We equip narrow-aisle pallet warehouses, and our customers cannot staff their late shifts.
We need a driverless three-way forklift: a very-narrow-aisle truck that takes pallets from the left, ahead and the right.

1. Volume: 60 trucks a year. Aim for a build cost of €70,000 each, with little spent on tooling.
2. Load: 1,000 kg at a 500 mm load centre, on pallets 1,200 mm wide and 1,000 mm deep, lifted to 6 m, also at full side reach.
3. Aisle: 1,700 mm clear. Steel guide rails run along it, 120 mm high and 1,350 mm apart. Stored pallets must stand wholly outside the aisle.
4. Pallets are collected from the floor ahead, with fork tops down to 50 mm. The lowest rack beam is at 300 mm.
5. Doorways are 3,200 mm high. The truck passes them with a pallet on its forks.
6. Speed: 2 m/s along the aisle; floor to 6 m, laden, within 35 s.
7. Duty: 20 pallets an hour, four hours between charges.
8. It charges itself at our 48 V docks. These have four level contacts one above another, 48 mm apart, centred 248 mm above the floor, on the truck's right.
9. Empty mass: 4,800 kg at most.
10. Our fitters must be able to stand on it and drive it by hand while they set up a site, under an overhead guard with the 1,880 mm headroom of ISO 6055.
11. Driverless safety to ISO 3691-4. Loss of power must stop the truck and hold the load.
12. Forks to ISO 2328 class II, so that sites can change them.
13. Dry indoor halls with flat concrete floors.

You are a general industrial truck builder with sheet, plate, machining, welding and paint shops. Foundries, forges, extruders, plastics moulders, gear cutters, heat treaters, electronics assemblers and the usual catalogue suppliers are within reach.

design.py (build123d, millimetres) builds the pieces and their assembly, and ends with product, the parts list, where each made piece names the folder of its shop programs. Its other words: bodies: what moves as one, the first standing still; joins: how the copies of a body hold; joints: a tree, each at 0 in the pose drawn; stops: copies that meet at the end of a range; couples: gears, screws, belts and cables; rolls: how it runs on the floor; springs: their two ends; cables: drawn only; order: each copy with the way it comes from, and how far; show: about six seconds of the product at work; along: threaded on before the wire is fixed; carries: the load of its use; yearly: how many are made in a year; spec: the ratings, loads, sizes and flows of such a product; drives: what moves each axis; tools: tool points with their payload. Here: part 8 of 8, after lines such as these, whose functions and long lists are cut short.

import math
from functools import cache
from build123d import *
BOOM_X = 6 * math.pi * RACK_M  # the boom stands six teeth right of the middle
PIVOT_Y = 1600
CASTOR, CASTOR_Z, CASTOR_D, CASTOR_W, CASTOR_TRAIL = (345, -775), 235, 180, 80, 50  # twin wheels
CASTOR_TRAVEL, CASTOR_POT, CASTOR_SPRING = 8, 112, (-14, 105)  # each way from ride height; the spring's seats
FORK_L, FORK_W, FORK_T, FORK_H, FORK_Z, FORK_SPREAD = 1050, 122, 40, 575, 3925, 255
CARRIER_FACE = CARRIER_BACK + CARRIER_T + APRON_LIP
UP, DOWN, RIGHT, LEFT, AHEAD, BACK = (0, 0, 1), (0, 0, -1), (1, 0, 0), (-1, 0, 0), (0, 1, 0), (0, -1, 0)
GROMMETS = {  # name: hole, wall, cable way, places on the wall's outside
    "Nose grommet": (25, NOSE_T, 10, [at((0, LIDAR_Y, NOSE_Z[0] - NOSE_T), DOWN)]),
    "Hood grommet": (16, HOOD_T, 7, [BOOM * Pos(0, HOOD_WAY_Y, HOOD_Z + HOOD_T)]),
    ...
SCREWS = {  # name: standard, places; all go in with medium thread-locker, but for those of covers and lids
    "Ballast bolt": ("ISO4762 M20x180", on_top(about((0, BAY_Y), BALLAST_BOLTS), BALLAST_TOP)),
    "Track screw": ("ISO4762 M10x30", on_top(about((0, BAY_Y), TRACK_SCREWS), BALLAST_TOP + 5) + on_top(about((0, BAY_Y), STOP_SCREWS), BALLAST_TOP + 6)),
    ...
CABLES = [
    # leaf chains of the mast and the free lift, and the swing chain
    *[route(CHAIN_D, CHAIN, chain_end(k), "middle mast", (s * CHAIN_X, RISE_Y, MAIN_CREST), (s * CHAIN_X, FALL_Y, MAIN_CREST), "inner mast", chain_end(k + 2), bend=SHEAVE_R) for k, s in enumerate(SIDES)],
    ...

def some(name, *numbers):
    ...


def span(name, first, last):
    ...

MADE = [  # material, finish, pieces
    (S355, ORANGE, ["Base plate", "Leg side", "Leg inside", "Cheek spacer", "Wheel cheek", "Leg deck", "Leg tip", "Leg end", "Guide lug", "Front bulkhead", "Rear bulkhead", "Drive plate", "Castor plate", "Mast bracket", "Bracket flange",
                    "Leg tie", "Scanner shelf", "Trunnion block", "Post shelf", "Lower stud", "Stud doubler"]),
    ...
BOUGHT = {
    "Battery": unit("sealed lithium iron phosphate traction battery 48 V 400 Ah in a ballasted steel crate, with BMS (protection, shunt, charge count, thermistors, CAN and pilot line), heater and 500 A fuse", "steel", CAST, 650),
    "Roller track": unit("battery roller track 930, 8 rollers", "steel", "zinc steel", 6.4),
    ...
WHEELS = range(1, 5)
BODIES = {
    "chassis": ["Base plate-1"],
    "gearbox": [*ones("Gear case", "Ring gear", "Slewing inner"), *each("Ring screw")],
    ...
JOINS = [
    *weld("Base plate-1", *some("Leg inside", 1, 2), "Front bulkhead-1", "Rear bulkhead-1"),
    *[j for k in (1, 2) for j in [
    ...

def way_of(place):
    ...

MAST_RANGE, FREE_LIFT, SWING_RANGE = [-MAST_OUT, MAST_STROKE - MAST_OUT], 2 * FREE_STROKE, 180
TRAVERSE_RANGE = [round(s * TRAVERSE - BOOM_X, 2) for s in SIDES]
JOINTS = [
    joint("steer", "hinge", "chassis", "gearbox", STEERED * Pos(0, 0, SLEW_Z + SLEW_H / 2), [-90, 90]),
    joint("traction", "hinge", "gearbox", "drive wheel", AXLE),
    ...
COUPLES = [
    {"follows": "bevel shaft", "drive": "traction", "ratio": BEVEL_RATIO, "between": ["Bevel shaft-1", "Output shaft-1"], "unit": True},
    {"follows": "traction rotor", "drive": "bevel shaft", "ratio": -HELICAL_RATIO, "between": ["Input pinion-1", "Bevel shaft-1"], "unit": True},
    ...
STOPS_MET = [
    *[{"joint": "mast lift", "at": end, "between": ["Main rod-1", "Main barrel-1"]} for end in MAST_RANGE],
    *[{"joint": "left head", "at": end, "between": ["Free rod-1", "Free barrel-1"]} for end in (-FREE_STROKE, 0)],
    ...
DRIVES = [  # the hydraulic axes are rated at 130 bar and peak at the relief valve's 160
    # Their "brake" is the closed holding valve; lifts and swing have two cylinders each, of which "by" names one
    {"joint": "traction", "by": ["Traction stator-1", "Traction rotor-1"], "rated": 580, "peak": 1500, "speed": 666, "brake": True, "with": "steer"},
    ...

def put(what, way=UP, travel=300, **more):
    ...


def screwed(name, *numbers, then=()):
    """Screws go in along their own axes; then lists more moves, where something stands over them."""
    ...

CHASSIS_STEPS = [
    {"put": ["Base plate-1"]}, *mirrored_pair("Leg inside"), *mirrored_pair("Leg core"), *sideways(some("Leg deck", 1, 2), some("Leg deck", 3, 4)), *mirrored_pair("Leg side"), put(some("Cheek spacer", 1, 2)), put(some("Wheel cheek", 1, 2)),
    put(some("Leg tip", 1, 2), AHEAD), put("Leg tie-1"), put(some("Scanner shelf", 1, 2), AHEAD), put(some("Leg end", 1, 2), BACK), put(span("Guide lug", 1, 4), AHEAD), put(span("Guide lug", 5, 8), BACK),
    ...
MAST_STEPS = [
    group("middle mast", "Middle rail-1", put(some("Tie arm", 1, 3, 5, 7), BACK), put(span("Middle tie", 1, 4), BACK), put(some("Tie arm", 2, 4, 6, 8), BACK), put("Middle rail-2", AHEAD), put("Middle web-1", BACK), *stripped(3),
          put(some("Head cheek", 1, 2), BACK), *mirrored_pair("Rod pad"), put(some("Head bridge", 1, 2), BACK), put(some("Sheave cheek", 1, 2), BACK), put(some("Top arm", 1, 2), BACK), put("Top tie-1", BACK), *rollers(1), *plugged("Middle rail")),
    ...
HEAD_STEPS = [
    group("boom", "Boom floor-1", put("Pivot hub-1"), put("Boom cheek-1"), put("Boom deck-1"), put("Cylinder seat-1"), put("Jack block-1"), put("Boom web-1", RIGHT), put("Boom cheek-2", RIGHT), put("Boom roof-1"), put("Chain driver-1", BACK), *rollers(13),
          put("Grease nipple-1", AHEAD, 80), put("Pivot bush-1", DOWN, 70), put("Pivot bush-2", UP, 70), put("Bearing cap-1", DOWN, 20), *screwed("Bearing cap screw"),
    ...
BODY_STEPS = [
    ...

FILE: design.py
    put("Charge frame-1", RIGHT), put("@charge block", RIGHT), put(span("Charge washer", 1, 4), RIGHT, 20), *screwed("Charge screw"),
    *[put(span(name, 1, len(places)), way_of(places[0]), 15) for name, (*_, places) in GROMMETS.items()],
]

LOAD_CENTRE = [round(BOOM_X - CARRIER_FACE - FORK_T - 500, 1), PIVOT_Y, FORK_Z + FORK_T]
product = {
    "name": "Automated three-way forklift, 1,000 kg",
    "yearly": 60,
    "pieces": {
        **{name: {"folder": name.lower().replace(" ", "_"), "material": material, "finish": finish} for material, finish, names in MADE for name in names},
        **BOUGHT,
        **{name: {"bought": standard} for name, (standard, _) in SCREWS.items()},
    },
    "bodies": BODIES,
    "joins": JOINS,
    "joints": JOINTS,
    "stops": STOPS_MET,
    "couples": COUPLES,
    "springs": [{"copy": "Castor spring-1", "from": ["castor plunger", [*CASTOR, CASTOR_Z + CASTOR_SPRING[0]]], "to": ["chassis", [*CASTOR, CASTOR_Z + CASTOR_SPRING[1]]]}],
    "rolls": {"along": list(AHEAD), "driven_by": "traction",
              "wheels": [["traction", "Drive wheel-1"], *[[f"castor wheel {k}", f"Castor wheel-{k}"] for k in (1, 2)], *[[f"load wheel {k}", f"Load wheel-{k}"] for k in WHEELS]]},
    "drives": DRIVES,
    "tools": [{"on": "Fork-1", "at": LOAD_CENTRE, "payload_kg": 1000}],
    # 48 V: battery 400 Ah > connector 640 A > fuse 355 A > main contactor 600 A, back by the minus bar; 95 mm2 to there, 50 mm2 to each inverter.
    #   The vehicle controller keeps the sum of the drives to 350 A, and to 735 A for 10 s.
    #   charging: lower two bars > charge contactor 150 A > fuse 125 A > main fuse. The bars are dead until the charger's pilot, on the upper two, reaches the vehicle controller.
    #   traction inverter 450 A > motor, 160 A rated, 400 A peak (three phases); its brake driver switches the return of the brake's coil; its inputs < bearing encoder and temperature sensor
    #   pump inverter 450 A > pump motor, 185 A rated, 300 A peak (three phases); its input < the motor's encoder
    #   fuse 50 A > steering controller 50 A > steering motor, 15 A rated, 35 A peak, with its encoder in the same cable; its input < absolute steering encoder on the ring gear
    # 24 V logic: fuse 15 A, ahead of the main contactor > key switch > both inverters' key inputs, which precharge them, and converter 400 W, 16 A > vehicle controller, safety controller, fan and the heat sink's blower.
    #   vehicle controller > CAN to inverters, steering and safety controller; valve board's inputs; charge contactor's coil; console; height encoder; lift pressure sensor; navigation scanner
    #   vehicle controller > horn, 0.25 A, which sounds at the console's button, and warns for 2 s before every automatic start
    #   roof harness (24 V 4 A, Ethernet) > navigation computer > lamp, radio, camera, touch panel and its buttons
    #   head cable (logic 24 V, CAN, switched 24 V) > boom valve's node > traverse and swing coils
    #   battery's BMS > CAN and pilot line, through the connector's auxiliary contacts > vehicle controller, which keeps drive, regeneration and charging within the BMS's limits,
    #   and sends the truck to charge at 25%. Lifting is refused at 10%, long before the BMS would cut off.
    # 24 V switched, only through the safety controller, each output on two relays in series: 1 main contactor's coil; 2 valve board, four outputs of 1.2 A > lift, lowering, holding and boom-supply coils;
    #   3 the boom valve's coils; 4 the brake's coil, 2.1 A; 5 the castor's lock valve, 0.8 A. Two more two-channel outputs > safe torque off of both inverters.
    #   Its inputs, each on two channels: both stop buttons, bumper edge, rear and both front scanners, four slack-chain switches (those of the free lift by cores of the head cable),
    #   floor-zone sensor, swing encoder, dead-man pedal, mode selector, reset button, recovery switch, and the feedback of the contactor's mirror contact and the lock valve.
    #   A scanner's trip ramps the drives down, then takes their torque off and closes brake and valves; the contactor stays shut. Stop buttons, bumper and slack chains also open the contactor,
    #   once the current has died, and need the reset button. Brake and valves close by their springs, whatever an inverter, the contactor or the vehicle controller does.
    #   The contactor shuts only if its mirror contact has shown it open and the inverters are precharged.
    #   Manual: the pedal must be pressed. Automatic: it must be free, and the scanners count. While the recovery key is held, in manual only, the truck may lift off a slack chain or creep off its bumper.
    #   The castor is free only while the floor-zone sensor sees the forks under 500; above that it is locked, and without the lock's feedback the truck neither lifts nor traverses.
    #   Under 200 the forks must point ahead: otherwise the relays shut the lowering valve there, clear of legs, guide rollers and aisle rail, and below it the swing is dead.
    #   Forks first, the truck carries them 300 high, over the front scanners' plane, and drives 1.2 m/s at most, which their 5 m covers.
    "cables": CABLES,
    "order": CHASSIS_STEPS + MAST_STEPS + HEAD_STEPS + BODY_STEPS,
    "show": [
        {"move": {"traction": -240, "mast lift": 500}, "seconds": 1.3},
        {"move": {"traverse": TRAVERSE_RANGE[0]}, "seconds": 0.8},
        {"move": {"mast lift": 620}, "seconds": 0.4},
        {"move": {"traverse": TRAVERSE_RANGE[1]}, "seconds": 0.9},
        {"move": {"swing": SWING_RANGE, "traverse": TRAVERSE_RANGE[0], "mast lift": MAST_RANGE[0]}, "seconds": 1.6},
        {"move": {"free lift": -1500, "traction": 0}, "seconds": 1.2},
        {"move": {"steer": 60}, "seconds": 0.6},
    ],
    "carries": [{"on": some("Fork", 1, 2), "newtons": 9810}],
    "spec": {"grams": 4800000, "volts": 48},
}
